**Kick-off: site capture rover**

We document building sites for contractors, and our people now walk every floor with a camera. I want a small four-wheeled rover that drives the round itself, carries our sensors and puts a panoramic camera on a mast. We build and service it ourselves, 40 a year. Parts and shop time should stay under 3,000 dollars each, sensors excluded.

**Sensors, already chosen**
- Spinning lidar, 86 mm across, with four M3 threads on a 44 mm square and two 3 mm dowels 60 mm apart. At the horizon, no more than 20° of its circle may be hidden.
- Two depth cameras, 111 x 40 x 31 mm, with two M4 threads 75 mm apart. One looks ahead and one back, both 10° down, fed over Ethernet.
- Cordless panoramic camera with a 1/4-20 thread. Allow 0.5 kg. Its lenses must be at least 750 mm above the floor.

**Size and driving**
- At most 400 mm wide, 450 mm long and 1,000 mm high; at most 12 kg, as one person carries it upstairs.
- 30 mm of ground clearance, for hoses and cables.
- 0.9 m/s on the level, ramps of 20°, and turning on the spot in corridors.
- Two hours of work at a mean draw of 75 W, then charging on a dock without anyone present.

**Handling**
- 100 N pull by hand at the nose, and 300 N on a tow rope.
- 50 N sideways at the mast's top when someone catches it there.
- 100 N upward on one depth camera, because someone will lift it that way.

**Site and safety**
- Dust, splashes and light rain.
- A stop button must cut drive power even if the computer hangs.
- Our technicians must reach the electronics with hand tools, leaving the wheels on.

# The design

**Ramp, corridor and kerb: the loads**

1. *Design mass.* The group estimate is 9.2 kg, and a count piece by piece gives about 10.3 kg. I size for 10.3 kg.
   - A 20° ramp asks 10.3 x 9.81 x sin 20° x 0.075 / 4 = 0.65 N m of each wheel.
   - Turning on the spot drags the tyres sideways. At a grip of 0.7 they slip at 10.3 x 9.81 / 4 x 0.7 x 0.075 = 1.33 N m.
   - For a drop off a kerb I put three times the weight, 300 N, on one wheel.

**Four wheels that turn on the spot**

2. *Skid steer, one motor per wheel.* Steered wheels need pivots, links and room to swing. One motor a side with a chain would need 2 x 1.33 = 2.7 N m to slip both tyres, above this gearmotor's 1.9 N m peak, and the chain would run in grit. Four equal drives also mean one spare to stock.

3. *Gearmotor.* A bought 24 V, 25 W unit with a 51:1 planetary box gives 0.92 N m rated, enough for the ramp. Its peak of 1.9 N m covers the turn. It is wound for 170 rpm on 24 V, as 130 rpm would leave a 150 mm tyre only 0.77 m/s at 18 V, towards the end of a charge. This one still runs 1.0 m/s there, and 1.2 m/s on the pack's nominal 21.6 V; the controller holds the rover to 0.9 m/s.

4. *Motors across the hull.* From the tub's outer face to the encoder's end a drive is 113.5 mm deep. Two end to end in a tub 230.4 mm wide leave 3.4 mm between them. This sets the hull's width; with 48 mm tyres the rover is 346 mm wide.

5. *A separate axle.* With the wheel on the gearbox's 8 mm shaft, and the gearbox flush with the tub's wall, 300 N would act 34 mm out: 10 N m, or 200 MPa, in a shaft meant for torque. Instead, two sealed 12 x 24 x 6 bearings carry a stainless axle.
   - The outer bearing sees 300 x 22.8 / 9 = 760 N, against a static rating of about 1.4 kN.
   - An Oldham coupling with an acetal disc passes the torque and takes up 0.3 mm of offset.
   - A lip seal runs on a replaceable stainless sleeve.

6. *Wheels.* Foam-filled tyres cannot go flat on nails. They don't stretch over a rim flange either, so two turned rim halves bolt together through the hub and nip the beads.

**A mast above a lidar that must see all round**

7. *Bridge over the lidar.* On the deck beside it, the mast's socket, 50 mm across and 71 mm tall, would stand in front of the window. At 100 mm from the lidar's axis it would hide 29°. So four legs carry the mast above the lidar.
   - Each leg is 3.04 mm thick, stands edge-on and hides 2.3°.
   - The camera leads down one rear leg widen its shadow to about 6°, and each antenna lead adds about 1°. The total is about 15°.

8. *Mast.* A 22 x 20 mm carbon tube puts the lenses at 868 mm. With 50 N at its top and no help from the socket, it sees 50 x 481 / 331 mm³ = 73 MPa, low for carbon fibre. It screws onto an M6 stud. A printed socket steadies it, and an O-ring keeps it from working loose. A 6.35 mm doubler welded to plate and legs carries the stud.

9. *Depth cameras.* They hang on the bridge plate's tabs by printed brackets and turned struts. A 100 N lift at the camera's face puts 100 x 69 / 86 mm³ = 80 MPa into the two tabs at their bends, and about 16 MPa into the bracket beside its windows, where PA12 bears about 45.

**A hull that opens without taking the wheels off**

10. *Tub and hood in folded sheet.* The cost aim decides this. A mould for 20,000 dollars would add 500 dollars to each rover of the first year, a sixth of the aim. Folded 2.28 mm 5052 needs none, and the tub's walls take heat from computer and network switch.

11. *Joint and seal.* The hood drops over the tub with 0.5 mm a side. Bevelled sponge strips seal it; those at the ends are squeezed by 27 %. Its four M4 screws sit between the tyres. A membrane vent lets the hull breathe.

12. *Battery low in the middle.* A 21.6 V, 9 Ah pack lies between the motor pairs and plugs upward into a printed dock. At 75 W it lasts 194 / 75 = 2.6 h. The hatch below it is for service; daily charging goes through two contacts in the nose handle. A fuse and an ideal diode lead from them to the pack ahead of the main switch, so the rover also charges when switched off.

13. *Electronics tray.* It stands on the dock's pillars and cools the motor bridges and the braking resistor.

14. *Stop.* One contact of the button drops the drive relay and the other opens the soft switch, so neither needs the computer. The relay then loads the motors with 1 ohm. When the rover is towed until its tyres slip, that puts 19 W into the 25 W resistor; 1.5 ohm would put in 29 W.

15. *Leads.* The mast has none. Camera leads run down a rear leg, antenna coax down the front legs. Loops inside let the hood rise 120 mm before its plugs are pulled.

**Making**
- Laser-cut 5052, folded where needed: tub, hood, hatch, tray, bridge, doublers, lugs.
- Turned 6061: motor cups, bearing housings, bearing spacers, hubs, rim halves, struts, stop rings, mast ends. Turned 303: axles, sleeves, inner spacers.
- Milled: lidar plate and coupling discs. Sawn and broached C45: drive dogs.
- Sintered PA12: handle, bezel, dock, camera brackets, mast socket. This needs no moulds.
- Cut from EPDM sponge: hood seals, hatch gasket, battery pad.
- Bought: gearmotors, bearings, seals, tyres, pack, computer, network switch, radio, mast tube. The two circuit boards are our own.

**Assembly**
1. Clinch nuts and studs into the tub; hang computer and network switch.
2. Build the four drives on the bench and screw them to the walls.
3. Fit dock, standoffs and tray.
4. Weld the hood's doubler and lugs; fit seals, handle, controls, lidar, bridge and cameras.
5. Plug in the leads, lower the hood and screw it down.
6. Insert the pack from below and close the hatch.
7. Fit wheels, then mast and panoramic camera.

**Check against the brief**
- Width 346, length 394, height 885 mm: met, before the brakes widen the hull.
- Lenses at 868 mm: met.
- Mass: met by estimate, 9.2 to 10.3 kg without the brakes, which may add 1.7 kg at most, wider hull, sprung mast joint, thicker bridge plate and any larger pack included; to be weighed.
- Ground clearance: met, 36 mm under the hatch's screw heads.
- Speed 0.9 m/s: met by calculation, also towards the end of a charge, when 18 V gives 170 x 18 / 24 = 127.5 rpm, or 1.0 m/s.
- 20° ramp, turn on the spot: met by calculation, even at 12 kg: 0.75 N m of the rated 0.92, and 1.55 N m of the peak 1.9.
- Two hours at 75 W: met, 2.6 h from a new pack. The brakes' coils will draw more while it drives; two hours leave 194 / 2 - 75 = 22 W for all four, to be checked. A pack aged to 80 % leaves only 3 W, so its size or replacement age must be settled with the brakes.
- Charging without anyone present: missed so far. The rover has its contacts and charging circuit; the dock itself is still to be designed, with sprung contacts 98 mm apart and 77 mm above the floor, a guide that brings the rover onto them, and a 25.2 V, 4 A charger.
- Lidar: met, about 15° hidden at the horizon. The stop button's head also covers some of the lowest beams towards the tail.
- Sensor fixings: met, with the brief's threads and pitches; the depth cameras look ahead and back, 10° down, fed over Ethernet.
- 0.5 kg on the mast: met, 5 N against the 50 N below.
- 100 N at the nose: met, 22 MPa in the handle's 2.5 mm lip, half of what PA12 bears.
- 300 N tow: to be tested. With the rope on one lug, nearly all of it reaches the two hood screws on that side, about 150 N each; the nose sheet round the welded lug is the doubtful place. Its bending has to be worked out first, and a doubler added if it yields.
- 50 N at the mast: met by calculation for the tube's strength, still to be worked out for the stud and the weld-softened legs, missed for the rover's balance. Standing free, the rover tips forwards or backwards at 14 to 16 N there, and sideways at 17 to 19 N, so the mast is no handle for pushing. Someone who catches it can pull the rover over, so its foot needs a sprung joint that gives way before the wheels lift; the force has to be worked out for the ramp too, and the camera may sway.
- 100 N on a camera: missed. The legs' welds end 12 mm from the tabs' bends and can soften the 5052 there to a yield of 65 MPa, below the 80 MPa it sees. The bridge plate must be thicker: 4 mm would bring it to about 46 MPa.
- Dust and rain: to be tested.
- Stop button: met by the wiring, to be tested on blocks. Holding on a ramp is missed: without a holding brake the stopped rover still creeps down a steep one. I left it out to keep the drives short and simple, but the rover can run into someone: each drive needs a spring-applied brake that holds 1 N m at its wheel without power, a third more than the 20° ramp asks at 12 kg. That costs hull width, of which 54 mm are left: 27 mm for each of two drives end to end, and a brake that short is still to be found.
- Electronics within reach, wheels on: met. The pack comes out first, behind ten screws; then four free the hood.
- 3,000 dollars: not costed; part prices and shop hours have to be added up before release. Untooled sheet, bar and printed parts, four equal drives and bought gearmotors serve it.

**Open points**
- The model below still has a rigid mast foot, a 3.04 mm bridge plate, no brakes and no dock.
- Mast joint, brakes, dock and bridge plate all hold up its release.

design.py (build123d, millimetres) builds the pieces and their assembly, and ends with product, the parts list, where each made piece names the folder of its shop programs. Its other words: bodies: what moves as one, the first standing still; joins: how the copies of a body hold; joints: a tree, each at 0 in the pose drawn; rolls: how it runs on the floor; cables: drawn only; order: each copy with the way it comes from, and how far; show: about six seconds of the product at work; along: threaded on before the wire is fixed; yearly: how many are made in a year; spec: the ratings, loads, sizes and flows of such a product; drives: what moves each axis; tools: tool points with their payload. Part 1 of 3:

FILE: design.py
"""Four-wheeled sensor mast rover: skid steer, a lidar under a bridge, two depth cameras and a panoramic camera on a mast."""
import math

from build123d import *


# Axes. The nose faces -y; the rover's left is +x.
TRACK, WHEELBASE = 298, 244
TYRE_D, TYRE_W = 150, 48
AXLE_Z = TYRE_D / 2

# Sheet: 0.090 and 0.120 inch 5052
THIN, THIN_R = 2.28, 3
THICK, THICK_R = 3.04, 4
SEAM, FLARE = 0.2, 1.5  # root gap and bend relief of a corner, open until the weld fills them
TENON_PLAY = 0.4
CLEAR = {2.5: 2.9, 3: 3.4, 4: 4.5, 5: 5.5, 6: 6.6}  # ISO 273, medium
CLINCH = {3: (4.2, 6.3, 1.5), 4: (5.4, 7.9, 2), 5: (6.4, 8.7, 2), 6: (8.7, 11, 4)}  # self-clinching nuts: hole, body, height
BLIND_NUT = (5.2, 11.2, 6.2)  # closed-end self-clinching nut M4: barrel, height, thread above the sheet
WASHER, LARGE_WASHER, SPRING_WASHER = (4.3, 9, 0.8), (4.3, 12, 1), (4.6, 7.6, 0.9)  # M4: ISO 7089, ISO 7093, DIN 127 B
GASKET_T, GASKET_SET, STOP_RING_D = 2, 1.4, 8  # foam of the hatch: free, squeezed down to the stop rings

# Hood
HOOD_W, HOOD_L = 236, 322
DECK_W, DECK_L = 192, 216
DECK_Z, SKIRT_Z = 183, 60
SLOPE, CHAMFER = 40, 45
HOOD_SCREW_Y, HOOD_SCREW_Z, HOOD_HOLE = (-34, -6), 67, 5  # two a side, which a straight driver reaches between the tyres
SKIRT_GAP = 0.5  # clearance on each side of the tub; the screws spring the skirts in by it
AXLE_NOTCH = 63  # its crown rests on a motor cup's flange and sets the hood's height
DOUBLER_W, DOUBLER_L, DOUBLER_NOTCH = 164, 122, (88, 12)
LUG_X, LUG_T, LUG_HOLE, LUG_EYE = 110, 6.35, 10, (12, 5)
LUG_Z, LUG_OUTLINE = 97, [(0, -34), (22, -15), (27, 17), (11, 19), (0, 35)]  # without its weld beads
LUG_TENON = 20
BAR_Z, BAR_L, BAR_H, BAR_T = 77, 154, 25, 18
BAR_GRIP_L, BAR_GRIP_H = 64, 19
BAR_LIP, BAR_ROOF = 2.5, 4  # in front of and above the fingertips
BAR_SCREW_X, CONTACT_X = 67, 49
BAR_SINK, CONTACT_SINK = 4, 5
TERMINAL = (7.8, 10.5, 4)  # ring terminal M4: stud to sleeve, sleeve, barrel
CONTACT_SPACER = (4.3, 6, 18)  # brass: it carries the charging current and the screw's clamp
SLEEVE_D, SLEEVE_L = 9, 4.8  # insulates it from the nose and ends short of the terminal
SLEEVE_RING_CORD, SLEEVE_GROOVE = 1.5, (13, 1.15)  # O-ring between handle and nose
SEAL_PROFILE, SEAL_TOE, LEAN = (8.5, 6), 3, 30  # sponge strip: width and thickness, thickness at its bevelled edge, slope of bevel and wall tops
END_SEAL_SET = 4.4  # squeezed by 27 %
END_SEAL_Z, SIDE_SEAL_Z, CORNER_SEAL_L = 60.5, 130, 66
VENT_Z, VENT_THREAD = 105, 12  # in the tail
RADIO_Y, RADIO_PATTERN, RADIO_SHIFT = -77, (46, 40), (10, -3)  # two patterns of four screws
RADIO = (80, 52, 12)
SMA_X, SMA_Y, SMA_HOLE, SMA_THREAD = 74, -80, 6.5, 6.35  # SMA bulkhead, 1/4-36
GROMMET_HOLE, GROMMET_FLANGE, GROMMET_PITCH = 16, 19, 6  # the hole passes a lead's plug
CAMERA_GROMMET_R = 106
LIDAR_GROMMET_AT = (36, 93)
CONTROL_Y = 23  # down the tail slope
STOP_X, SWITCH_X, FUSE_X = -62, -14, 36  # stop button and main switch
STOP_HOLE, SWITCH_HOLE, FUSE_HOLE = 16.2, 23, 13.2
BEZEL_X, BEZEL = -16, (148, 40, 5)
BEZEL_SCREW_X = (-84, -38, 12, 52)

# Tub
TUB_W, TUB_L = HOOD_W - 2 * (THIN + SKIRT_GAP), HOOD_L - 2 * (THIN + END_SEAL_SET)
FLOOR_Z = 42
WALL_Z, LEAN_L, LEAN_TAPER = 128, 12, 6  # above this the walls lean in and their ends run back, to lead the hood on
FLOOR_L, RAMP, LIP_Z = 266, 32, 68
BAY = (74, 174)  # battery opening
HATCH, HATCH_SCREW_X, HATCH_SCREW_Y, HATCH_END_Y = (106, 208), 46, 56, 97
PAD = (56, 150, 5)
PULL_TAB = (20, 90, 1.2)
BATTERY = (72, 172, 40)  # 6S3P of 18650 cells
DOCK_WALL, DOCK_PLAY, DOCK_BOSS_H, DOCK_FUNNEL = 2.5, 0.5, 4, 2
POLE, POLE_KEY = (16, 8, 12), 1.8  # XT60
POLE_SCREW_PITCH, POLE_PITCH, POLE_PIN_D, POLE_PIN_L = 26, 7.2, 3.5, 14
PILLARS, PILLAR_D, PILLAR_H, STANDOFF_L = (136, 140), 12, 15, 40
TRAY, TRAY_WINDOW, TRAY_NOTCH = (152, 200), (26, 16), (6, 120)
TRAY_TIE_Y = 85
BRAKE_X, BRAKE, BRAKE_SCREWS, BRAKE_TAGS = -37, (27, 14, 14), (18.3, 19.8), 47  # braking resistor: body, its two holes, between its tags
BOX_Z, BOX_STUDS, BOX_FLANGE = 99, (124, 34), 2.5  # computer and network switch on the side walls
COMPUTER, NETWORK = (108, 54, 30), (108, 54, 25)
PORT_Z = 12  # sockets on their tops, from the wall
COMPUTER_PORTS = {"radio": -42, "host": -14, "network": 14, "power": 42}
NETWORK_PORTS = {"front camera": -44, "rear camera": -22, "power": 0, "lidar": 22, "computer": 44}
INTERFACE_PORTS = {"power": -15, "lidar": 0, "network": 15}
INTERFACE_X, INTERFACE, INTERFACE_SCREWS = 48, (48, 40, 22), 36
BOARD_T, BOARD_LIFT, BOARD_INSET, BOARD_R = 1.6, 8, 4.5, 3
POWER_BOARD, POWER_BOARD_Y = (112, 72), 62
DRIVE_BOARD, DRIVE_BOARD_Y = (112, 72), -62
POWER_PLUGS = {"battery": (4, -27.5), "switch": (-8, 25), "stop": (-47, -6), "charge": (-47, 4), "brake": (-46, -18), "drive": (-30, -27), "logic": (-12, -28),
               "control": (15, -7), "computer": (47, -17), "lidar": (20, -28), "network": (36, -28)}
DRIVE_PLUGS = {"drive": (-30, 28), "logic": (-12, 29), "control": (-45, 9), "host": (42, 16), "front left": (12, -29), "front right": (-12, -29),
               "rear left": (36, -29), "rear right": (-36, -29)}
H_BRIDGE = (-5.6, 13)  # from its motor's plug
THERMAL_PAD = (88, 16, 6.5)  # under the four H-bridges; the board squeezes it onto the tray

# Wheel drive, along the axle from the tub's outer face
GEARBOX_D, GEARBOX_L, MOTOR_D, MOTOR_L, ENCODER_D, ENCODER_L = 36, 39.5, 35.8, 50, 30, 11  # motor frame 545
GEARBOX_BOSS, GEARBOX_BOSS_H, GEARBOX_PCD, GEARBOX_TAP = 22, 2.5, 28, 7
SHAFT_D, SHAFT_FLAT, SHAFT_L, SHAFT_FLAT_L = 8, 7, 20, 15
CUP_D, CUP_BORE, CUP_DEPTH, CUP_FLOOR, CUP_PILOT = 40, 35, 13, 4, 22.1
FLANGE_D, FLANGE_T, FLANGE_PCD, FLANGE_ANGLES = 62, 4, 54, (60, 120, 240, 300)
O_RING_BORE, O_RING_CORD, O_GROOVE_D, O_GROOVE_W, O_GROOVE_DEPTH = 42.5, 1.8, 44.6, 2.4, 1.35
# Oldham coupling: a dog on the flatted shaft and a tenon on the axle slide in the crossed slots of a disc
DOG_L, DOG_W, DOG_T, DOG_PLAY = 17, 12.7, 6.35, 0.03  # bright flat bar
DISC_D, DISC_SLOT, DISC_WEB, DISC_PLAY, DISC_FLOAT = 26, 3.5, 2.5, 0.06, 0.2
SHAFT_ROOM = 8.8  # disc and axle pass clear round the shaft's tip
BEARING_BORE, BEARING_D, BEARING_W = 12, 24, 6  # 6901-2RS
BEARING_Z, SPACER_L, SPACER_BORE, SPACER_PLAY, SPACER_EDGE = 8, 3, 20.5, 0.1, 0.3
SEAL_TRACK, SEAL_D, SEAL_W = 15, 21, 3  # shaft seal G 15 x 21 x 3
HOUSING_START, HOUSING_ROOM, HOUSING_RIB, HOUSING_NOSE, HOUSING_ROOT_R = 1, (28, 5.2), (19, 1), 32, 1.5  # room: bore and end; rib: bore and width
BORE_CLIP = (25.2, 1.3, 1.2)  # DIN 472 24: groove, its width, ring
COLLAR_D, COLLAR_END, SHOULDER_D = 21, 6.3, 14.8
JOURNAL_D, HUB_SEAT_D = 12.005, 11.97  # k5, f7
AXLE_END, AXLE_TAP_DEPTH = 43, 11  # it ends inside the hub, so that the end screw clamps hub, sleeve and inner rings to the shoulder
KEY_W, KEY_L, KEY_Z, KEY_SINK, KEY_RISE = 4, 12, 35.3, 2.5, 1.8  # DIN 6885 A
HUB_Z, HUB_L, HUB_D, HUB_FLANGE_D, HUB_EDGE = 27.6, 16, 24, 56, 0.3
END_WASHER = (5.3, 20, 3)
SLIP = 0.04  # clearance of a pilot
LEAD = 0.5  # lead-in chamfer

# Wheel
WHEEL_PCD = 45
RIM_D, RIM_FLANGE_D, RIM_W, RIM_WEB, RIM_WALL = 70, 81, 34, 2.5, 2
RIM_EDGE, RIM_LIP_R, RIM_DISH_R = 1, 0.8, 3
TREAD_DEPTH, TREAD_COUNT, TREAD_ROW, TREAD_BLOCK, SHOULDER_R = 2.2, 24, 8.2, (6.7, 8), 19
TYRE_WALL, TYRE_STRETCH, TYRE_NIP = 3, 0.3, 1.2  # a bead is centred on its seat and nipped by its flange

# Lidar
LIDAR_PLATE, LIDAR_PLATE_T, LIDAR_PLATE_R, LIDAR_PLATE_SCREWS = 102, 12, 5, 78
PLATE_CBORE, LIDAR_CBORE = (10, 5.5), (6.5, 5)
LIDAR_SCREWS, DOWEL_PITCH, DOWEL_D, DOWEL_L = 44, 60, 3, 16  # the dowels are pressed through, down to the press's table
LIDAR_D, LIDAR_BASE_H, WINDOW_D, WINDOW_H, CAP_D, CAP_H, FIN_H = 86, 25, 76, 28, 78, 11, 11
LIDAR_PLUG_Z, LIDAR_PLUG_L = 15, 26

# Bridge
BRIDGE_Z, BRIDGE_W = 312, 90
LEG_OUT, LEG_W, LEG_KNEE_Z, LEG_SLOPE, LEG_IN = 96, 21, 266, 38, 23
LEG_INNER_KNEE_Z, LEG_KNEE_R = 254, (5, 10)  # inside, outside
LEG_TENON = (31, 41)
MAST_DOUBLER_D, MAST_DOUBLER_T = 54, 6.35
FOOT_L, FOOT_TIP, FOOT_SCREW = 27, 11, 15
FOOT_HOLE = 6  # takes up the welded bridge's scatter
TIE_HOLE, TIE_INSET, TIE_LOW_Z, TIE_UP = 3.2, 5, 207, 36
TAB_X = 38
TAB_W, TAB_EDGE = 28, 7
ANTENNA_X, ANTENNA_KNUCKLE, ANTENNA_L, ANTENNA_D, ANTENNA_TILT, ANTENNA_SPLAY = 35, 32, 120, 16, 53, 18
SOCKET_OD, SOCKET_H, SOCKET_SCREW_R = 50, 71, 18
SOCKET_HOLE = 6.4  # ISO 273, fine: the screws centre the socket within the mast's play
SOCKET_PLAY, MAST_RING_CORD, MAST_RING_Z, MAST_GROOVE = 0.5, 2, 65, (25.2, 2.7)  # the O-ring is squeezed by a fifth
MAST_D, MAST_BORE, MAST_TOP_Z = 22, 20, 793
PLUG_D, PLUG_L, PLUG_COLLAR, PLUG_LEAD, PLUG_TAP_DEPTH = 19.8, 32, 2, 1, 16
MAST_STUD = (6, 1, 5)  # M6: diameter, pitch, tap drill
TRIPOD, TRIPOD_STUD_L, TRIPOD_L, TRIPOD_DEPTH = (6.35, 1.27, 5.1), 15.9, 5, 6.5  # tripod screw 1/4-20 UNC: it stands 5 proud
PANO, PANO_LENS_Z, PANO_LENS_D, FISHEYE_D, PANO_TURN = (21, 41, 92), 75, 23, 18, -12

# Depth camera, from the middle of its face
CAMERA_Y, CAMERA_Z, CAMERA_PITCH = 110, 343, 10
CAMERA_W, CAMERA_H, CAMERA_FRAME, CAMERA_DEPTH = 111, 40, 17, 31
CAMERA_GLASS, CAMERA_GLASS_Z, LENS_Z, BASELINE = (91, 23), 4, 9, 75
CAMERA_SCREWS = 75  # VESA 75, M4
BRACKET_W, BRACKET_T, BRACKET_TOP, BRACKET_BOTTOM, BRACKET_CHIN = 100, 5, 21, -35, 14
STRUT_Z, STRUT_D, STRUT_L = -27, 12, 20
STRUT_SPIGOT, STRUT_PLAY = 8, 0.2  # it reaches through the bracket, so that the screw clamps metal only
CAMERA_PLUG_L, CAMERA_BOOT_L = 22, 20
CAMERA_PLUG_TURN = (-35, 185)
CAMERA_LEAD_D, LIDAR_LEAD_D, COAX_D = 5, 6, 2

# Leads: diameters, the heights at which they cross the hull, and the corners of the loops outside
BEND_RADIUS = 3.3  # diameters
HEAVY, CHARGE, THIN_WIRE, PAIR, MOTOR_LEAD, DATA = 3.4, 2.8, 1.6, 3.5, 3.6, 4  # 2.5, 1.3 and 0.34 mm2; 2 x 0.34; 2 x 0.34 + 4 x 0.14
CONTROL_LEAD = 4  # 5 x 0.14 mm2
CROSSING = {"gutter": 106, "charge": 108, "brake": 128, "logic": 132, "motor": 134, "battery": 136, "computer power": 136, "network power": 138, "control": 140,
            "lidar power": 143, "host": 144, "lidar data": 146, "coax": 160, "computer data": 162}
# Each lead from deck and tail lies in a level loop, long enough to lift the hood: its height, then its corners
HOOD_LIFT, STOP_WIRE_RISE = 120, 1
SERVICE_LOOPS = {"fuse": (131, (88, 98), (88, 68)), "switch": (143, (7, 73), (-2, 38), (-36, 40)), "stop": (146, (-82, 14), (-56, 10)), "radio": (147, (-12, -108), (-84, -130)),
                 "lidar": (156, (-33, 27), (6, -8)), "front camera": (150, (19, 47), (56, -2)), "rear camera": (144, (24, 94), (22, 46))}
CAMERA_LOOPS = [[(43, -27, 382), (51, -3, 354), (56, 17, 301)], [(32, 14, 385), (55, 10, 355), (49, 19, 305)]]
BUNDLE_TIE_Z = 329
COAX_BOW_Z, COAX_LOOP = (232, 254), [(41, -29, 304), (ANTENNA_X, -12, 288), (ANTENNA_X, 0, 288)]

UP = (Align.CENTER, Align.CENTER, Align.MIN)
DOWN = (Align.CENTER, Align.CENTER, Align.MAX)
FLIP = Rot(180, 0, 0)


def sin(degrees):
    return math.sin(math.radians(degrees))


def cos(degrees):
    return math.cos(math.radians(degrees))


def tan(degrees):
    return math.tan(math.radians(degrees))


def grid(across, along):
    return [(sx * across / 2, sy * along / 2) for sx in (1, -1) for sy in (-1, 1)]


def pair(pitch):
    return [(pitch / 2, 0), (-pitch / 2, 0)]


def board_holes(size):
    return grid(size[0] - 2 * BOARD_INSET, size[1] - 2 * BOARD_INSET)


def polar(radius, angles):
    return [(radius * cos(a), radius * sin(a)) for a in angles]


# Places that follow from the sizes
DIAGONALS = (45, 135, 225, 315)
FLOOR_TOP = FLOOR_Z + THIN
BATTERY_TOP = FLOOR_TOP + BATTERY[2]
POLE_SEAT = BATTERY_TOP + DOCK_WALL + DOCK_BOSS_H
POLE_SCREWS, POLE_PINS = pair(POLE_SCREW_PITCH), pair(POLE_PITCH)
CONTACTS, BAR_SCREWS, BEZEL_SCREWS = pair(2 * CONTACT_X), pair(2 * BAR_SCREW_X), [(x, 0) for x in BEZEL_SCREW_X]
SMA_DECK, SMA_BRIDGE, DOWELS = [(SMA_X, SMA_Y), (-SMA_X, SMA_Y)], pair(2 * ANTENNA_X), pair(DOWEL_PITCH)
TRAY_Z = FLOOR_TOP + PILLAR_H + LARGE_WASHER[2] + STANDOFF_L
BOARD_Z = TRAY_Z + BOARD_LIFT
THERMAL_PAD_AT = (H_BRIDGE[0], DRIVE_BOARD_Y + DRIVE_PLUGS["front left"][1] + H_BRIDGE[1])
HATCH_Z = FLOOR_Z - GASKET_SET - THIN
HATCH_SCREWS = [(s * HATCH_SCREW_X, k * HATCH_SCREW_Y) for s in (1, -1) for k in (-1.5, -0.5, 0.5, 1.5)] + [(0, s * HATCH_END_Y) for s in (1, -1)]
BOARD_SCREWS = [(x, y + at) for size, at in ((POWER_BOARD, POWER_BOARD_Y), (DRIVE_BOARD, DRIVE_BOARD_Y)) for x, y in board_holes(size)]
INTERFACE_HOLES = [(INTERFACE_X + s * INTERFACE_SCREWS / 2, 0) for s in (1, -1)]
FLANGE_HOLES = polar(FLANGE_PCD / 2, FLANGE_ANGLES)
BRAKE_HOLES = [(s * BRAKE_SCREWS[0] / 2, s * BRAKE_SCREWS[1] / 2) for s in (1, -1)]
TRAY_BRAKE_HOLES = [(BRAKE_X + x, y) for x, y in BRAKE_HOLES]
GEARBOX_HOLES = polar(GEARBOX_PCD / 2, DIAGONALS)
WHEEL_HOLES = polar(WHEEL_PCD / 2, DIAGONALS)
SOCKET_HOLES = polar(SOCKET_SCREW_R, (30, 150, 270))
SHAFT_END = SHAFT_L - CUP_DEPTH
DOG_Z = SHAFT_END - SHAFT_FLAT_L
DISC_Z, DISC_T = DOG_Z + DOG_T + DISC_FLOAT + DISC_WEB / 2, DISC_WEB + 2 * DISC_SLOT
COLLAR_START = DISC_Z + DISC_WEB / 2 + DISC_FLOAT
SHAFT_ROOM_DEPTH = SHAFT_END + 0.5 - COLLAR_START
OUTER_BEARING_Z = BEARING_Z + BEARING_W + SPACER_L
BEARINGS_END = OUTER_BEARING_Z + BEARING_W
HOUSING_END, SEAL_SLEEVE_L = BEARINGS_END + HOUSING_RIB[1] + SEAL_W, HUB_Z - BEARINGS_END
WHEEL_Z = (TRACK - TUB_W) / 2
HUB_FACE = WHEEL_Z - RIM_WEB - HUB_Z
SEAL_SECTION = [(0, 0), (SEAL_PROFILE[0], 0), SEAL_PROFILE, ((SEAL_PROFILE[1] - SEAL_TOE) / tan(LEAN), SEAL_PROFILE[1]), (0, SEAL_TOE)]
END_SEAL_L, SIDE_SEAL_L = HOOD_W - 2 * THIN - SEAM, HOOD_L - 2 * (THIN + SEAL_PROFILE[1])
FOOT_R = LEG_OUT - LEG_W / 2
FOOT_HOLES = grid(2 * (FOOT_R + FOOT_SCREW) * cos(45), 2 * (FOOT_R - FOOT_SCREW) * cos(45))
DECK_SCREWS = grid(LIDAR_PLATE_SCREWS, LIDAR_PLATE_SCREWS) + FOOT_HOLES
RADIO_HOLES = [(x + k * RADIO_SHIFT[0], y + k * RADIO_SHIFT[1]) for k in (0, 1) for x, y in grid(*RADIO_PATTERN)]
RADIO_SCREWS = [(x, y + RADIO_Y) for x, y in RADIO_HOLES]
CAMERA_GROMMET_AT = polar(CAMERA_GROMMET_R, [45])[0]
LIDAR_Z = DECK_Z + LIDAR_PLATE_T
STRUT_END = CAMERA_DEPTH + BRACKET_T + STRUT_L
MAST_DOUBLER_Z = BRIDGE_Z - THICK - MAST_DOUBLER_T
MAST_L = MAST_TOP_Z - BRIDGE_Z - 2 * PLUG_COLLAR

WHEELS = {"front left": (1, -1), "rear left": (1, 1), "front right": (-1, -1), "rear right": (-1, 1)}
STATIONS = [Plane((s * TUB_W / 2, e * WHEELBASE / 2, AXLE_Z), (0, 0, 1), (s, 0, 0)).location for s, e in WHEELS.values()]  # z outward, x up
WALLS = [Plane((s * (TUB_W / 2 - THIN), 0, BOX_Z), (0, -s, 0), (-s, 0, 0)).location for s in (-1, 1)]  # z inward, y up
HOOD_SCREWS = [Plane((s * TUB_W / 2, y, HOOD_SCREW_Z), (0, 0, 1), (s, 0, 0)).location for s in (1, -1) for y in HOOD_SCREW_Y]  # z outward
VENT = Plane((0, HOOD_L / 2, VENT_Z), (1, 0, 0), (0, 1, 0)).location
NOSE = Plane((0, -HOOD_L / 2, BAR_Z), (1, 0, 0), (0, -1, 0)).location  # z forward, y up
TAIL_SLOPE = Pos(0, DECK_L / 2, DECK_Z) * Rot(-SLOPE, 0, 0) * Pos(0, CONTROL_Y, 0)  # z outward, y down the slope
CAMERAS = [Rot(0, 0, turn) * Pos(0, -CAMERA_Y, CAMERA_Z) * Rot(CAMERA_PITCH, 0, 0) for turn in (0, 180)]  # y from the face to the back
BACKWARD, FORWARD = Rot(-90, 0, 0), Rot(90, 0, 0)  # turn z to +y and to -y
# Tie holes in a leg: distance from the mast, height above the deck, and the way that the edge faces
TIE_HOLES = [(LEG_OUT - TIE_INSET, TIE_LOW_Z - DECK_Z, 0), (LEG_OUT - TIE_INSET, LEG_KNEE_Z - DECK_Z - TIE_INSET, 0),
             (LEG_OUT - TIE_UP * cos(LEG_SLOPE) - TIE_INSET * sin(LEG_SLOPE), LEG_KNEE_Z - DECK_Z + TIE_UP * sin(LEG_SLOPE) - TIE_INSET * cos(LEG_SLOPE), 90 - LEG_SLOPE)]


# Features that several pieces share


def turned(outline, mode=Mode.ADD):
    """Revolves an outline of (radius, z) or (radius, z, fillet) about z."""
    with BuildSketch(Plane.XZ) as half:
        Polygon(*[p[:2] for p in outline], align=None)
        for p in outline:
            if len(p) > 2:
                fillet(half.vertices().sort_by_distance(p[:2])[0], p[2])
    revolve(half.sketch, Axis.Z, mode=mode)


def holes(place, points, d, depth, mode=Mode.SUBTRACT):
    """Round holes from the plane of a place, down its z."""
    with BuildSketch(Plane(place)) as rounds:
        with Locations(*points):
            Circle(d / 2)
    extrude(rounds.sketch, amount=-depth, mode=mode)


def panel(plane, half, t):
    """A flat of sheet behind a plane, from the right half of its outline: (x, y) or (x, y, fillet)."""
    outline = half + [(-p[0], *p[1:]) for p in reversed(half)]
    with BuildSketch(plane) as flat:
        Polygon(*[p[:2] for p in outline], align=None)
        for p in outline:
            if len(p) > 2:
                fillet(flat.vertices().sort_by_distance(p[:2])[0], p[2])
    extrude(flat.sketch, amount=t, dir=-plane.z_dir)


def bend(plane, y, width, angle, t, r):
    """A bend that starts at y and turns toward the plane's z. Gives the inner face of the next flat."""
    start = plane.location * Pos(0, y, 0)
    with BuildSketch(Plane(start * Rot(90, 0, 0))) as section:
        Rectangle(width, t, align=(Align.CENTER, Align.MAX))
    revolve(section.sketch, Axis((start * Pos(0, 0, r)).position, plane.x_dir), angle)
    return Plane(start * Pos(0, 0, r) * Rot(angle, 0, 0) * Pos(0, 0, -r))


def setback(angle, radius):
    return radius * tan(angle / 2)


# Hull


def make_hood():
    """Deck, slopes, nose, tail and skirts from one blank; the four corner seams are TIG welded and dressed. Origin: middle of the deck's top."""
    t, r, outer = THIN, THIN_R, THIN + THIN_R
    origin = Pos(0, 0, -DECK_Z)
    flat_w, flat_l = DECK_W / 2 - setback(CHAMFER, outer), DECK_L / 2 - setback(SLOPE, outer)
    crease_w, crease_l = DECK_W / 2 - setback(CHAMFER, t), DECK_L / 2 - setback(SLOPE, t)
    slope_run, chamfer_run = (HOOD_L - DECK_L) / 2, (HOOD_W - DECK_W) / 2
    slope_l = slope_run / cos(SLOPE) - setback(SLOPE, outer) - setback(90 - SLOPE, outer)
    chamfer_l = chamfer_run / cos(CHAMFER) - setback(CHAMFER, outer) - setback(90 - CHAMFER, outer)
    nose_h = DECK_Z - slope_run * tan(SLOPE) - setback(90 - SLOPE, outer) - SKIRT_Z
    skirt_drop = chamfer_run * tan(CHAMFER) + setback(90 - CHAMFER, outer)
    skirt_h = DECK_Z - skirt_drop - SKIRT_Z
    slope_spread, chamfer_spread = sin(SLOPE) / tan(CHAMFER), sin(CHAMFER) / tan(SLOPE)
    slope_w = crease_w + setback(SLOPE, r) * slope_spread - SEAM
    chamfer_w = crease_l + setback(CHAMFER, r) * chamfer_spread - SEAM
    knee_w = chamfer_w + chamfer_l * chamfer_spread
    skirt_w = crease_l + (skirt_drop - t - SEAM) / tan(SLOPE)
    skirt_end = HOOD_L / 2 - t - SEAM
    with BuildPart() as hood:
        Box(2 * flat_w, 2 * flat_l, t, align=DOWN)
        for turn in (0, 180):
            deck = Plane(Rot(0, 0, turn) * Pos(0, 0, -t) * FLIP)
            slope = bend(deck, flat_l, 2 * (flat_w - SEAM), SLOPE, t, r)
            panel(slope, [(flat_w - SEAM, 0), (slope_w + FLARE * slope_spread, FLARE), (HOOD_W / 2, (HOOD_W / 2 - slope_w) / slope_spread), (HOOD_W / 2, slope_l)], t)
            nose = bend(slope, slope_l, HOOD_W, 90 - SLOPE, t, r)
            panel(nose, [(HOOD_W / 2, 0), (HOOD_W / 2, nose_h)], t)
        for turn in (90, 270):
            deck = Plane(Rot(0, 0, turn) * Pos(0, 0, -t) * FLIP)
            side = bend(deck, flat_w, 2 * (flat_l - SEAM), CHAMFER, t, r)
            panel(side, [(flat_l - SEAM, 0), (chamfer_w + FLARE * chamfer_spread, FLARE), (knee_w, chamfer_l)], t)
            skirt = bend(side, chamfer_l, 2 * knee_w, 90 - CHAMFER, t, r)
            panel(skirt, [(knee_w, 0), (skirt_w + FLARE / tan(SLOPE), FLARE), (skirt_end, (skirt_end - skirt_w) * tan(SLOPE), r), (skirt_end, skirt_h)], t)
        for station in STATIONS:
            outside = origin * station * Pos(0, 0, SKIRT_GAP + t)
            with BuildSketch(Plane(outside)):
                with Locations((FLANGE_D / 2 - AXLE_NOTCH, 0)):
                    SlotCenterToCenter(AXLE_NOTCH, AXLE_NOTCH)
                with Locations((SKIRT_Z - AXLE_Z, 0)):
                    Polygon((0, -AXLE_NOTCH / 2 - 2), (AXLE_NOTCH / 2 + 2, 0), (0, AXLE_NOTCH / 2 + 2), align=None)  # leads the flange in
            extrude(amount=-t, mode=Mode.SUBTRACT)
        for screw in HOOD_SCREWS:
            holes(origin * screw * Pos(0, 0, SKIRT_GAP + t), [(0, 0)], HOOD_HOLE, t)
        holes(origin * VENT, [(0, 0)], VENT_THREAD + 0.2, t)
        top = Location()
        holes(top, DECK_SCREWS, CLEAR[5], t)
        holes(top, RADIO_SCREWS, CLEAR[2.5], t)
        holes(top, SMA_DECK, SMA_HOLE, t)
        holes(top, [CAMERA_GROMMET_AT, LIDAR_GROMMET_AT], GROMMET_HOLE, t)
        holes(origin * NOSE, BAR_SCREWS, CLINCH[4][0], t)
        holes(origin * NOSE, CONTACTS, SLEEVE_D + 0.4, t)
        with BuildSketch(Plane(origin * NOSE)):
            with Locations(*[(s * LUG_X, LUG_Z - BAR_Z) for s in (1, -1)]):
                Rectangle(LUG_T + TENON_PLAY, LUG_TENON + TENON_PLAY)
        extrude(amount=-t, mode=Mode.SUBTRACT)
        for x, d in ((STOP_X, STOP_HOLE), (SWITCH_X, SWITCH_HOLE), (FUSE_X, FUSE_HOLE)):
            holes(origin * TAIL_SLOPE, [(x, 0)], d, t)
        holes(origin * TAIL_SLOPE, BEZEL_SCREWS, CLINCH[3][0], t)
    return hood.part


def make_deck_doubler():
    """Stitch welded under the deck; it carries the nuts of lidar plate and bridge feet."""
    with BuildPart() as doubler:
        with BuildSketch() as plan:
            Rectangle(DOUBLER_W, DOUBLER_L)
            with Locations((0, DOUBLER_L / 2), (0, -DOUBLER_L / 2)):
                Rectangle(DOUBLER_NOTCH[0] + 8, 2 * DOUBLER_NOTCH[1], mode=Mode.SUBTRACT)
            fillet(plan.vertices(), 4)
            Circle(LIDAR_PLATE_SCREWS / 2 - 8, mode=Mode.SUBTRACT)
            with Locations(*DECK_SCREWS):
                Circle(CLINCH[5][0] / 2, mode=Mode.SUBTRACT)
        extrude(amount=THICK)
    return doubler.part


def make_tow_lug():
    """Its tenon locates it in the nose, where it is TIG welded all round."""
    with BuildPart() as lug:
        with BuildSketch() as side:
            Polygon(*LUG_OUTLINE, align=None)
            fillet([v for v in side.vertices() if v.X > 1], 5)
            Rectangle(THIN, LUG_TENON, align=(Align.MAX, Align.CENTER))
            with Locations(LUG_EYE):
                Circle(LUG_HOLE / 2, mode=Mode.SUBTRACT)
        extrude(amount=LUG_T)
    return lug.part


def make_tub():
    """Floor, side walls with leaning tops and two lipped ramps from one blank, TIG welded at the corners. Origin: middle of the floor's underside."""
    t, r, outer = THIN, THIN_R, THIN + THIN_R
    origin = Pos(0, 0, -FLOOR_Z)
    flat_w, flat_l = TUB_W / 2 - outer, FLOOR_L / 2 - setback(RAMP, outer)
    ramp_h = (TUB_L - FLOOR_L) / 2 * tan(RAMP)
    ramp_l = ramp_h / sin(RAMP) - setback(RAMP, outer) - setback(90 - RAMP, outer)
    ramp_w, wall_h = TUB_W / 2 - t - SEAM, WALL_Z - FLOOR_Z - outer - setback(LEAN, outer)
    with BuildPart() as tub:
        Box(2 * flat_w, 2 * flat_l, t, align=UP)
        for turn in (0, 180):
            ramp = bend(Plane(Rot(0, 0, turn) * Pos(0, 0, t)), flat_l, 2 * (flat_w - SEAM), RAMP, t, r)
            panel(ramp, [(flat_w - SEAM, 0), (ramp_w, FLARE), (ramp_w, ramp_l)], t)
            lip = bend(ramp, ramp_l, 2 * ramp_w, 90 - RAMP, t, r)
            panel(lip, [(ramp_w, 0), (ramp_w, LIP_Z - FLOOR_Z - ramp_h - setback(90 - RAMP, outer))], t)
        for turn in (90, 270):
            wall = bend(Plane(Rot(0, 0, turn) * Pos(0, 0, t)), flat_w, 2 * (flat_l - SEAM), 90, t, r)
            panel(wall, [(flat_l - SEAM, 0), (FLOOR_L / 2 + (outer + FLARE) / tan(RAMP), FLARE), (TUB_L / 2, ramp_h - outer, outer), (TUB_L / 2, wall_h)], t)
            top = bend(wall, wall_h, TUB_L, LEAN, t, r)
            panel(top, [(TUB_L / 2, 0), (TUB_L / 2 - LEAN_TAPER, LEAN_L, 3)], t)
        for station in STATIONS:
            holes(origin * station, [(0, 0)], CUP_D + 0.3, t)
            holes(origin * station, FLANGE_HOLES, CLINCH[4][0], t)
        for screw in HOOD_SCREWS:
            holes(origin * screw, [(0, 0)], CLINCH[4][0], t)
        for wall in WALLS:
            holes(origin * wall, grid(*BOX_STUDS), 4, t)
        with BuildSketch():
            RectangleRounded(*BAY, 4)
        extrude(amount=t, mode=Mode.SUBTRACT)
        holes(Pos(0, 0, t), HATCH_SCREWS, CLINCH[4][0], t)
        holes(Pos(0, 0, t), grid(*PILLARS), 4, t)
    return tub.part


def make_belly_hatch():
    with BuildPart() as hatch:
        with BuildSketch():
            RectangleRounded(*HATCH, 10)
            with Locations(*HATCH_SCREWS):
                Circle(CLEAR[4] / 2, mode=Mode.SUBTRACT)
        extrude(amount=THIN)
    return hatch.part


def make_hatch_gasket():
    with BuildPart() as gasket:
        with BuildSketch():
            RectangleRounded(*HATCH, 10)
            RectangleRounded(*BAY, 4, mode=Mode.SUBTRACT)
            with Locations(*HATCH_SCREWS):
                Circle(STOP_RING_D / 2, mode=Mode.SUBTRACT)
        extrude(amount=GASKET_T)
    return gasket.part


def make_stop_ring():
    """A hatch screw clamps through it; it sets the foam's squeeze."""
    with BuildPart() as ring:
        Cylinder(STOP_RING_D / 2, GASKET_SET, align=UP)
        Cylinder(CLEAR[4] / 2, GASKET_SET, align=UP, mode=Mode.SUBTRACT)
    return ring.part


def make_battery_pad():
    """Presses the pack up into its dock; the pack's pull tab lies in its window."""
    with BuildPart() as pad:
        with BuildSketch():
            RectangleRounded(*PAD[:2], 6)
            RectangleRounded(PULL_TAB[0] + 6, PULL_TAB[1] + 6, 3, mode=Mode.SUBTRACT)
        extrude(amount=PAD[2])
    return pad.part


def seal_strip(length):
    """Soft EPDM sponge, 14 kPa at a quarter's squeeze, with an adhesive back and a slip coat. It lies along x, with its bevelled edge on the axis."""
    with BuildPart() as strip:
        with BuildSketch(Plane.YZ):
            Polygon(*SEAL_SECTION, align=None)
        extrude(amount=length / 2, both=True)
    return strip.part


def make_end_seal():
    """Stuck inside nose and tail; its bevel rides over the tub's lip."""
    return seal_strip(END_SEAL_L)


def make_corner_seal():
    """Stands on an end seal and presses on the end of a wall."""
    return seal_strip(CORNER_SEAL_L)


def make_side_seal():
    """Stuck inside a skirt; its bevel lands on the wall's leaning top, and is free as soon as the hood lifts."""
    return seal_strip(SIDE_SEAL_L)


def make_nose_handle():
    """A rigid bar, under which the fingertips hook to lift the nose; its ends carry the two charging contacts. Origin: on the nose, z forward."""
    step = (BAR_H - BAR_GRIP_H) / 2
    with BuildPart() as handle:
        with BuildSketch():
            RectangleRounded(BAR_L, BAR_H, 9)
            for turn in (0, 180):
                with Locations(Rot(0, 0, turn) * Pos(0, BAR_H / 2)):
                    Polygon((-BAR_GRIP_L / 2, -step), (BAR_GRIP_L / 2, -step), (BAR_GRIP_L / 2 + 2 * step, 0), (-BAR_GRIP_L / 2 - 2 * step, 0), align=None, mode=Mode.SUBTRACT)
        extrude(amount=BAR_T)
        fillet(handle.edges().group_by(Axis.Z)[-1], 1.5)
        with BuildSketch():
            with Locations((0, -BAR_GRIP_H / 2)):
                RectangleRounded(BAR_GRIP_L, 2 * (BAR_GRIP_H - BAR_ROOF), 4)
        extrude(amount=BAR_T - BAR_LIP, mode=Mode.SUBTRACT)  # fingertip hollow
        face, contacts, screws = Pos(0, 0, BAR_T), CONTACTS, BAR_SCREWS
        holes(Pos(0, 0, SLEEVE_GROOVE[1]), contacts, *SLEEVE_GROOVE)
        holes(Pos(0, 0, SLEEVE_GROOVE[1]), contacts, SLEEVE_D, SLEEVE_GROOVE[1] + SLEEVE_L, Mode.ADD)
        holes(face, contacts, CONTACT_SPACER[1] + 0.2, BAR_T + SLEEVE_L)
        with BuildSketch(Plane(face)):
            with Locations(*contacts):
                RegularPolygon(3.65, 6, major_radius=False)  # holds an M4 dome nut against turning
        extrude(amount=-CONTACT_SINK, mode=Mode.SUBTRACT)
        holes(face, screws, CLEAR[4], BAR_T)
        holes(face, screws, 8.2, BAR_SINK)
    return handle.part


def make_control_bezel():
    """Guards stop button, main switch and fuse on the tail slope."""
    with BuildPart() as bezel:
        with BuildSketch():
            with Locations((BEZEL_X, 0)):
                RectangleRounded(*BEZEL[:2], 6)
        extrude(amount=BEZEL[2])
        fillet(bezel.edges().group_by(Axis.Z)[-1], 1.5)
        face, screws = Pos(0, 0, BEZEL[2]), BEZEL_SCREWS
        for x, d in ((STOP_X, 32), (SWITCH_X, 30), (FUSE_X, 22)):
            holes(face, [(x, 0)], d, BEZEL[2])
        holes(face, screws, CLEAR[3], BEZEL[2])
        holes(face, screws, 6.4, 2)
    return bezel.part


def make_battery_dock():
    """Takes the pack from below and carries its socket; the tray's standoffs stand on the four pillars."""
    room = (BATTERY[0] + 2 * DOCK_PLAY, BATTERY[1] + 2 * DOCK_PLAY)
    top = BATTERY[2] + DOCK_WALL
    with BuildPart() as dock:
        with BuildSketch():
            RectangleRounded(room[0] + 2 * DOCK_WALL, room[1] + 2 * DOCK_WALL, 6)
        extrude(amount=top)
        fillet(dock.edges().group_by(Axis.Z)[-1], 2)
        with Locations((0, PILLARS[1] / 2, 0), (0, -PILLARS[1] / 2, 0)):
            Box(PILLARS[0], 3 * DOCK_WALL, PILLAR_H - 1, align=UP)
        holes(Pos(0, 0, PILLAR_H), grid(*PILLARS), PILLAR_D, PILLAR_H, Mode.ADD)
        holes(Pos(0, 0, PILLAR_H), grid(*PILLARS), CLEAR[4], PILLAR_H)
        with BuildSketch(Plane.XY.offset(top)):
            RectangleRounded(POLE_SCREW_PITCH + 10, POLE[1] + 8, 4)
        extrude(amount=DOCK_BOSS_H)
        with BuildSketch():
            RectangleRounded(*room, 3.5)
        extrude(amount=BATTERY[2], mode=Mode.SUBTRACT)
        chamfer([e for e in dock.faces().sort_by(Axis.Z)[0].inner_wires().sort_by(SortBy.LENGTH)[-1].edges()], LEAD)
        with BuildSketch():
            with Locations((0, room[1] / 4 + 4), (0, -room[1] / 4 - 4)):
                RectangleRounded(room[0] - 28, room[1] / 2 - 34, 8)  # windows that let the cells' heat out
            Rectangle(POLE[0] + 1, POLE[1] + 1)
        extrude(amount=top + DOCK_BOSS_H, mode=Mode.SUBTRACT)
        with BuildSketch(Plane.XY.offset(BATTERY[2])):
            Rectangle(POLE[0] + 1 + 2 * DOCK_FUNNEL, POLE[1] + 1 + 2 * DOCK_FUNNEL)
        extrude(amount=DOCK_FUNNEL, taper=45, mode=Mode.SUBTRACT)  # leads the pack's plug in
        holes(Pos(0, 0, top + DOCK_BOSS_H), POLE_SCREWS, 4, DOCK_BOSS_H + 1)  # heat-set inserts
    return dock.part


def make_electronics_tray():
    """It is the heat sink of the H-bridges and the braking resistor; the notch lets the computer come off its studs."""
    with BuildPart() as tray:
        with BuildSketch():
            RectangleRounded(*TRAY, 8)
            RectangleRounded(*TRAY_WINDOW, 4, mode=Mode.SUBTRACT)
            with Locations((-TRAY[0] / 2, 0)):
                RectangleRounded(2 * TRAY_NOTCH[0], TRAY_NOTCH[1], 4, mode=Mode.SUBTRACT)
            with Locations((0, POWER_BOARD_Y)):
                RectangleRounded(POWER_BOARD[0] - 32, POWER_BOARD[1] - 24, 8, mode=Mode.SUBTRACT)
            for points, d in ((grid(*PILLARS), CLEAR[4]), (BOARD_SCREWS + TRAY_BRAKE_HOLES, CLINCH[3][0]), (INTERFACE_HOLES, CLEAR[3]),
                              ([(s * (TRAY[0] / 2 - TIE_INSET), TRAY_TIE_Y) for s in (1, -1)], TIE_HOLE)):
                with Locations(*points):
                    Circle(d / 2, mode=Mode.SUBTRACT)
        extrude(amount=THIN)
    return tray.part


def bare_board(size):
    with BuildPart() as board:
        with BuildSketch():
            RectangleRounded(*size, BOARD_R)
            with Locations(*board_holes(size)):
                Circle(1.6, mode=Mode.SUBTRACT)
        extrude(amount=BOARD_T)
    return board.part


def make_power_board():
    """Pack fuse, charging input, the drives' soft switch and relay, the payload's switch, branch fuses and the 12 V converter."""
    return bare_board(POWER_BOARD)


def make_drive_board():
    """Microcontroller, port expander, inertial sensor, their 3.3 V converter and four H-bridges."""
    return bare_board(DRIVE_BOARD)


# Wheel drive: z runs outward along the axle from the tub's outer face, x points up


def make_motor_cup():
    """Passes through the tub's wall and centres gearbox and bearing housing."""
    floor = CUP_FLOOR - CUP_DEPTH
    with BuildPart() as cup:
        turned([(CUP_PILOT / 2 + LEAD, -CUP_DEPTH), (CUP_D / 2 - LEAD, -CUP_DEPTH), (CUP_D / 2, LEAD - CUP_DEPTH), (CUP_D / 2, 0),
                (FLANGE_D / 2 - LEAD, 0), (FLANGE_D / 2, LEAD), (FLANGE_D / 2, FLANGE_T), (CUP_BORE / 2 + LEAD, FLANGE_T),
                (CUP_BORE / 2, FLANGE_T - LEAD), (CUP_BORE / 2, floor), (CUP_PILOT / 2, floor), (CUP_PILOT / 2, LEAD - CUP_DEPTH)])
        with BuildSketch():
            Circle((O_GROOVE_D + O_GROOVE_W) / 2)
            Circle((O_GROOVE_D - O_GROOVE_W) / 2, mode=Mode.SUBTRACT)
        extrude(amount=O_GROOVE_DEPTH, mode=Mode.SUBTRACT)
        holes(Pos(0, 0, floor), GEARBOX_HOLES, CLEAR[3], CUP_FLOOR)
        holes(Pos(0, 0, FLANGE_T), FLANGE_HOLES, CLEAR[4], FLANGE_T)
    return cup.part


def make_bearing_housing():
    """Both bearings go in from the motor's side and the lip seal from the wheel's, each against the rib."""
    pilot, bore, nose = (CUP_BORE - SLIP) / 2, BEARING_D / 2, HOUSING_NOSE / 2
    room, floor, rib, seat = HOUSING_ROOM[0] / 2, HOUSING_ROOM[1], HOUSING_RIB[0] / 2, HOUSING_END - SEAL_W
    with BuildPart() as housing:
        turned([(room + LEAD, HOUSING_START), (pilot - LEAD, HOUSING_START), (pilot, HOUSING_START + LEAD), (pilot, FLANGE_T),
                (FLANGE_D / 2, FLANGE_T), (FLANGE_D / 2, 2 * FLANGE_T - LEAD), (FLANGE_D / 2 - LEAD, 2 * FLANGE_T), (nose, 2 * FLANGE_T, HOUSING_ROOT_R),
                (nose, HOUSING_END - LEAD), (nose - LEAD, HOUSING_END), (SEAL_D / 2 + LEAD, HOUSING_END), (SEAL_D / 2, HOUSING_END - LEAD), (SEAL_D / 2, seat),
                (rib, seat), (rib, BEARINGS_END), (bore, BEARINGS_END), (bore, floor + LEAD), (bore + LEAD, floor), (room, floor), (room, HOUSING_START + LEAD)])
        holes(Pos(0, 0, BEARING_Z), [(0, 0)], BORE_CLIP[0], BORE_CLIP[1])
        holes(Pos(0, 0, 2 * FLANGE_T), FLANGE_HOLES, CLEAR[4], FLANGE_T)
    return housing.part


def spacer_ring(bore, d, length, edge):
    with BuildPart() as spacer:
        Cylinder(d / 2, length, align=UP)
        Cylinder(bore / 2, length, align=UP, mode=Mode.SUBTRACT)
        chamfer(spacer.edges().filter_by(GeomType.CIRCLE).group_by(SortBy.RADIUS)[-1], edge)
    return spacer.part


def make_bearing_spacer():
    """Holds the outer rings apart."""
    return spacer_ring(SPACER_BORE, BEARING_D - SPACER_PLAY, SPACER_L, SPACER_EDGE)


def make_inner_spacer():
    """Matched in width to the outer one; it takes the press's and the end screw's force past the balls."""
    return spacer_ring(BEARING_BORE + SPACER_PLAY, SEAL_TRACK, SPACER_L, SPACER_EDGE)


def make_seal_sleeve():
    """Lies between bearing and hub; the seal's lip runs on it, and passes clear over the keyway."""
    return spacer_ring(BEARING_BORE, SEAL_TRACK, SEAL_SLEEVE_L, SPACER_EDGE)


def make_drive_dog():
    """Its broached D takes the torque from the whole flat of the gearbox's shaft."""
    with BuildPart() as dog:
        Box(DOG_L, DOG_W, DOG_T, align=UP)
        with BuildSketch():
            Circle((SHAFT_D + DOG_PLAY) / 2)
            with Locations((SHAFT_FLAT + DOG_PLAY / 2, 0)):
                Rectangle(SHAFT_D, SHAFT_D, mode=Mode.SUBTRACT)
        extrude(amount=DOG_T, mode=Mode.SUBTRACT)
    return dog.part


def make_coupling_disc():
    """Floats between dog and axle, and takes up 0.3 of offset between them. Origin: its middle."""
    flank, face = (DOG_W + DISC_PLAY) / 2, DISC_T / 2
    half = [(flank, DISC_WEB / 2), (flank, face - LEAD), (flank + LEAD, face)]
    with BuildPart() as disc:
        Cylinder(DISC_D / 2, DISC_T)
        Cylinder(SHAFT_ROOM / 2, DISC_T, mode=Mode.SUBTRACT)
        for plane, side in ((Plane.YZ, 1), (Plane.XZ, -1)):
            with BuildSketch(plane):
                Polygon(*[(u, side * v) for u, v in half + [(-u, v) for u, v in reversed(half)]], align=None)
            extrude(amount=DISC_D / 2 + 1, both=True, mode=Mode.SUBTRACT)
    return disc.part


def make_axle():
    """The tenon on its collar runs in the coupling disc; a key drives the hub at the other end."""
    journal, seat = JOURNAL_D / 2, HUB_SEAT_D / 2
    with BuildPart() as axle:
        turned([(0, COLLAR_START), (COLLAR_D / 2 - LEAD, COLLAR_START), (COLLAR_D / 2, COLLAR_START + LEAD), (COLLAR_D / 2, COLLAR_END - LEAD), (COLLAR_D / 2 - LEAD, COLLAR_END),
                (SHOULDER_D / 2, COLLAR_END), (SHOULDER_D / 2, BEARING_Z), (journal, BEARING_Z), (journal, BEARINGS_END), (seat, BEARINGS_END + LEAD),
                (seat, AXLE_END - LEAD), (seat - LEAD, AXLE_END), (0, AXLE_END)])
        holes(Pos(0, 0, COLLAR_START) * FLIP, [(0, 0)], SHAFT_ROOM, SHAFT_ROOM_DEPTH)
        with Locations(*[(0, side * DOG_W, COLLAR_START) for side in (1, -1)]):
            Box(COLLAR_D, DOG_W, DISC_SLOT, align=UP, mode=Mode.SUBTRACT)
        holes(Pos(0, 0, AXLE_END), [(0, 0)], 5, AXLE_TAP_DEPTH)
        holes(Pos(0, 0, AXLE_END), [(0, 0)], 4.2, AXLE_TAP_DEPTH + 2)
        with BuildSketch(Plane.YZ.offset(BEARING_BORE / 2 - KEY_SINK)):
            with Locations((0, KEY_Z)):
                SlotOverall(KEY_L, KEY_W, rotation=90)
        extrude(amount=KEY_SINK, mode=Mode.SUBTRACT)
    return axle.part


def make_wheel_hub():
    """Clamped between seal sleeve and end washer; its boss centres both rim halves."""
    face, end, boss, bore = HUB_FACE, HUB_L, (HUB_D - SLIP) / 2, BEARING_BORE / 2
    with BuildPart() as hub:
        turned([(bore + HUB_EDGE, 0), (HUB_FLANGE_D / 2 - LEAD, 0), (HUB_FLANGE_D / 2, LEAD), (HUB_FLANGE_D / 2, face - LEAD), (HUB_FLANGE_D / 2 - LEAD, face),
                (boss, face), (boss, end - LEAD), (boss - LEAD, end), (bore + HUB_EDGE, end), (bore, end - HUB_EDGE), (bore, HUB_EDGE)])
        Box(bore + KEY_RISE, KEY_W, end, align=(Align.MIN, Align.CENTER, Align.MIN), mode=Mode.SUBTRACT)
        holes(Pos(0, 0, face), WHEEL_HOLES, CLEAR[5], face)
    return hub.part


def make_rim_half():
    """Two of them, bolted back to back, nip the tyre's beads."""
    inner, top = RIM_D / 2 - RIM_WALL, RIM_W / 2 + RIM_WALL
    with BuildPart() as rim:
        turned([(HUB_D / 2 + LEAD, 0), (RIM_D / 2 - RIM_EDGE, 0), (RIM_D / 2, RIM_EDGE), (RIM_D / 2, RIM_W / 2), (RIM_FLANGE_D / 2, RIM_W / 2, RIM_LIP_R), (RIM_FLANGE_D / 2, top, RIM_LIP_R),
                (inner, top, RIM_WALL), (inner, RIM_WEB, RIM_DISH_R), (HUB_D / 2 + LEAD, RIM_WEB), (HUB_D / 2, RIM_WEB - LEAD), (HUB_D / 2, LEAD)])
        holes(Pos(0, 0, RIM_WEB), WHEEL_HOLES, CLEAR[5], RIM_WEB)
    return rim.part


# Lidar plate, bridge and mast


def make_lidar_plate():
    with BuildPart() as plate:
        with BuildSketch():
            RectangleRounded(LIDAR_PLATE, LIDAR_PLATE, LIDAR_PLATE_R)
        extrude(amount=LIDAR_PLATE_T)
        chamfer(plate.edges().group_by(Axis.Z)[-1], LEAD)
        with Locations((0, 0, LIDAR_PLATE_T)):
            with GridLocations(LIDAR_PLATE_SCREWS, LIDAR_PLATE_SCREWS, 2, 2):
                CounterBoreHole(CLEAR[5] / 2, PLATE_CBORE[0] / 2, PLATE_CBORE[1])
            with GridLocations(DOWEL_PITCH, 0, 2, 1):
                Hole(DOWEL_D / 2)
        with Locations(FLIP):
            with GridLocations(LIDAR_SCREWS, LIDAR_SCREWS, 2, 2):
                CounterBoreHole(CLEAR[3] / 2, LIDAR_CBORE[0] / 2, LIDAR_CBORE[1])
    return plate.part

def bridge_leg(hand):
    """Stands edge-on to the lidar. Origin: on the deck under the mast, x outward; the foot points to hand times y."""
    top, knee, inner_knee = BRIDGE_Z - THICK - DECK_Z, LEG_KNEE_Z - DECK_Z, LEG_INNER_KNEE_Z - DECK_Z
    inner, heel = LEG_OUT - LEG_W, THICK + THICK_R
    with BuildPart() as leg:
        with BuildSketch(Plane.XZ) as side:
            Polygon((inner, heel), (LEG_OUT, heel), (LEG_OUT, knee), (LEG_OUT - (top - knee) / tan(LEG_SLOPE), top), (LEG_IN, top),
                    (LEG_IN, inner_knee + (inner - LEG_IN) * tan(LEG_SLOPE)), (inner, inner_knee), align=None)
            fillet([v for v in side.vertices() if heel + 1 < v.Y < top - 1 and v.X < LEG_OUT - 1], LEG_KNEE_R[0])
            fillet(side.vertices().sort_by_distance((LEG_OUT, knee))[0], LEG_KNEE_R[1])
            with Locations((0, top)):
                Rectangle(MAST_DOUBLER_D + TENON_PLAY, 2 * MAST_DOUBLER_T, mode=Mode.SUBTRACT)
            with Locations((sum(LEG_TENON) / 2, top)):
                Rectangle(LEG_TENON[1] - LEG_TENON[0], 2 * THICK)
            with Locations(*[hole[:2] for hole in TIE_HOLES]):
                Circle(TIE_HOLE / 2, mode=Mode.SUBTRACT)
        extrude(amount=THICK / 2, both=True)
        foot = bend(Plane((FOOT_R, hand * THICK / 2, heel), (hand, 0, 0), (0, hand, 0)), 0, LEG_W, 90, THICK, THICK_R)
        reach = FOOT_L - THICK / 2 - THICK_R
        panel(foot, [(LEG_W / 2, 0), (LEG_W / 2, reach / 2), (FOOT_TIP / 2, reach, 3)], THICK)
        holes(Pos(0, 0, THICK), [(FOOT_R, hand * FOOT_SCREW)], FOOT_HOLE, THICK)
    return leg.part


def make_bridge_leg_a():
    return bridge_leg(1)


def make_bridge_leg_b():
    with BuildPart() as leg:
        add(mirror(bridge_leg(1), Plane.XZ, mode=Mode.PRIVATE))
    return leg.part


def make_bridge_plate():
    """The legs are TIG welded along their top edges, with their tenons in its four slots; its tabs lean out with the cameras. Origin: middle of its top."""
    angle, middle = 90 - CAMERA_PITCH, (BRIDGE_W - TAB_W) / 2
    seat = (CAMERAS[1] * Pos(0, STRUT_END + THICK, STRUT_Z)).position
    rise = (seat.Z - BRIDGE_Z) / sin(angle)
    flat_l, hole = seat.Y - rise * cos(angle) - setback(angle, THICK_R), rise - setback(angle, THICK_R)
    with BuildPart() as plate:
        Box(BRIDGE_W, 2 * flat_l, THICK, align=DOWN)
        with BuildSketch():
            with Locations((0, flat_l), (0, -flat_l)):
                RectangleRounded(BRIDGE_W - 2 * TAB_W, 2 * THICK, 2)  # bend relief
            with PolarLocations(sum(LEG_TENON) / 2, 4, 45):
                Rectangle(LEG_TENON[1] - LEG_TENON[0] + TENON_PLAY, THICK + TENON_PLAY)
        extrude(amount=-THICK, mode=Mode.SUBTRACT)
        for turn in (0, 180):
            for side in (1, -1):
                tab = bend(Plane(Rot(0, 0, turn) * Pos(side * middle, 0, 0)), flat_l, TAB_W, angle, THICK, THICK_R)
                panel(tab, [(TAB_W / 2, 0), (TAB_W / 2, hole + TAB_EDGE, 4)], THICK)
                holes(tab.location, [(side * (TAB_X - middle), hole)], CLINCH[4][0], THICK)
        holes(Location(), SOCKET_HOLES + [(0, 0)], CLEAR[6], THICK)
        holes(Location(), SMA_BRIDGE, SMA_HOLE, THICK)
    return plate.part


def make_mast_doubler():
    """Welded under the bridge plate, in the notches of the four legs; it carries the mast's stud and takes its moment into the legs."""
    with BuildPart() as doubler:
        Cylinder(MAST_DOUBLER_D / 2, MAST_DOUBLER_T, align=UP)
        holes(FLIP, [(0, 0)], MAST_STUD[0], MAST_DOUBLER_T)
        holes(Pos(0, 0, MAST_DOUBLER_T), SOCKET_HOLES, CLINCH[6][0], MAST_DOUBLER_T)
    return doubler.part


def make_camera_bracket():
    """Origin: middle of the camera's back; y points to the mast."""
    chin_top = -CAMERA_H / 2 - 0.5
    with BuildPart() as bracket:
        with BuildSketch(Plane.XZ):
            with Locations((0, (BRACKET_TOP + BRACKET_BOTTOM) / 2)):
                RectangleRounded(BRACKET_W, BRACKET_TOP - BRACKET_BOTTOM, 6)
        extrude(amount=-BRACKET_T)
        with BuildSketch(Plane.XZ):
            with Locations((0, (chin_top + BRACKET_BOTTOM) / 2)):
                RectangleRounded(BRACKET_W, chin_top - BRACKET_BOTTOM, 6)
        extrude(amount=BRACKET_CHIN - BRACKET_T)
        with BuildSketch(Plane.XZ) as windows:
            Polygon((-9, -14), (9, -14), (9, 0), (3, 16), (-3, 16), (-9, 0), align=None)
            Polygon((14, -14), (30, -14), (30, 16), (9, 16), (14, 2), align=None)
            mirror(about=Plane.YZ)
            fillet(windows.vertices(), 2)
        extrude(amount=-BRACKET_T, mode=Mode.SUBTRACT)
        back = Pos(0, BRACKET_T, 0) * BACKWARD
        holes(back, [(s * CAMERA_SCREWS / 2, -LENS_Z) for s in (1, -1)], CLEAR[4], BRACKET_T)
        holes(back, [(s * TAB_X, -STRUT_Z) for s in (1, -1)], STRUT_SPIGOT + STRUT_PLAY, BRACKET_CHIN)
    return bracket.part


def make_camera_strut():
    """Origin: its shoulder, on the bracket's back."""
    r, spigot = STRUT_D / 2, STRUT_SPIGOT / 2
    with BuildPart() as strut:
        turned([(0, -BRACKET_CHIN), (spigot - SPACER_EDGE, -BRACKET_CHIN), (spigot, SPACER_EDGE - BRACKET_CHIN), (spigot, 0), (r - LEAD, 0), (r, LEAD),
                (r, STRUT_L - LEAD), (r - LEAD, STRUT_L), (0, STRUT_L)])
        holes(Pos(0, 0, STRUT_L), [(0, 0)], CLEAR[4], STRUT_L + BRACKET_CHIN)
    return strut.part


def make_mast_socket():
    """Steadies the mast, which screws down on the stud in the bridge; its O-ring takes up the play and keeps the mast from working loose."""
    bore = (MAST_D + SOCKET_PLAY) / 2
    with BuildPart() as socket:
        turned([(bore, 0), (SOCKET_OD / 2, 0, 1), (SOCKET_OD / 2, SOCKET_H, 1), (bore + LEAD, SOCKET_H), (bore, SOCKET_H - 1)])
        holes(Pos(0, 0, SOCKET_H), SOCKET_HOLES, SOCKET_HOLE, SOCKET_H)
        holes(Pos(0, 0, MAST_RING_Z + MAST_GROOVE[1] / 2), [(0, 0)], *MAST_GROOVE)
    return socket.part


def mast_plug(d, tap_drill):
    end = PLUG_COLLAR + PLUG_L
    with BuildPart() as plug:
        turned([(0, 0), (MAST_D / 2 - LEAD, 0), (MAST_D / 2, LEAD), (MAST_D / 2, PLUG_COLLAR), (PLUG_D / 2, PLUG_COLLAR), (PLUG_D / 2, end - PLUG_LEAD), (PLUG_D / 2 - PLUG_LEAD, end), (0, end)])
        holes(FLIP, [(0, 0)], d, PLUG_TAP_DEPTH)
        holes(FLIP, [(0, 0)], tap_drill, PLUG_TAP_DEPTH + 3)
    return plug.part


def make_mast_foot():
    """Bonded in the tube's lower end."""
    return mast_plug(MAST_STUD[0], MAST_STUD[2])


def make_mast_head():
    """Bonded in the tube's upper end; it carries the tripod stud, and the camera seats on its face."""
    return mast_plug(TRIPOD[0], TRIPOD[2])


# Bought units


def tyre_section(inset, bead):
    """The tyre's half section less an inset, with beads that are 2 x bead apart."""
    centre, flat, r = TYRE_D / 2 - SHOULDER_R, TYRE_W / 2 - SHOULDER_R, SHOULDER_R - inset
    seat, lip = RIM_D / 2 - TYRE_STRETCH, RIM_FLANGE_D / 2 + 0.5
    with BuildSketch(Plane.XZ) as section:
        with BuildLine():
            Polyline((seat, 0), (seat, bead), (lip, bead))
            TangentArc((centre, flat + r), (lip, bead), tangent=(-1, 0))
            RadiusArc((centre, flat + r), (centre + r, flat), r)
            Line((centre + r, flat), (centre + r, 0))
            mirror(about=Plane.XZ)
        make_face()
    return section.sketch
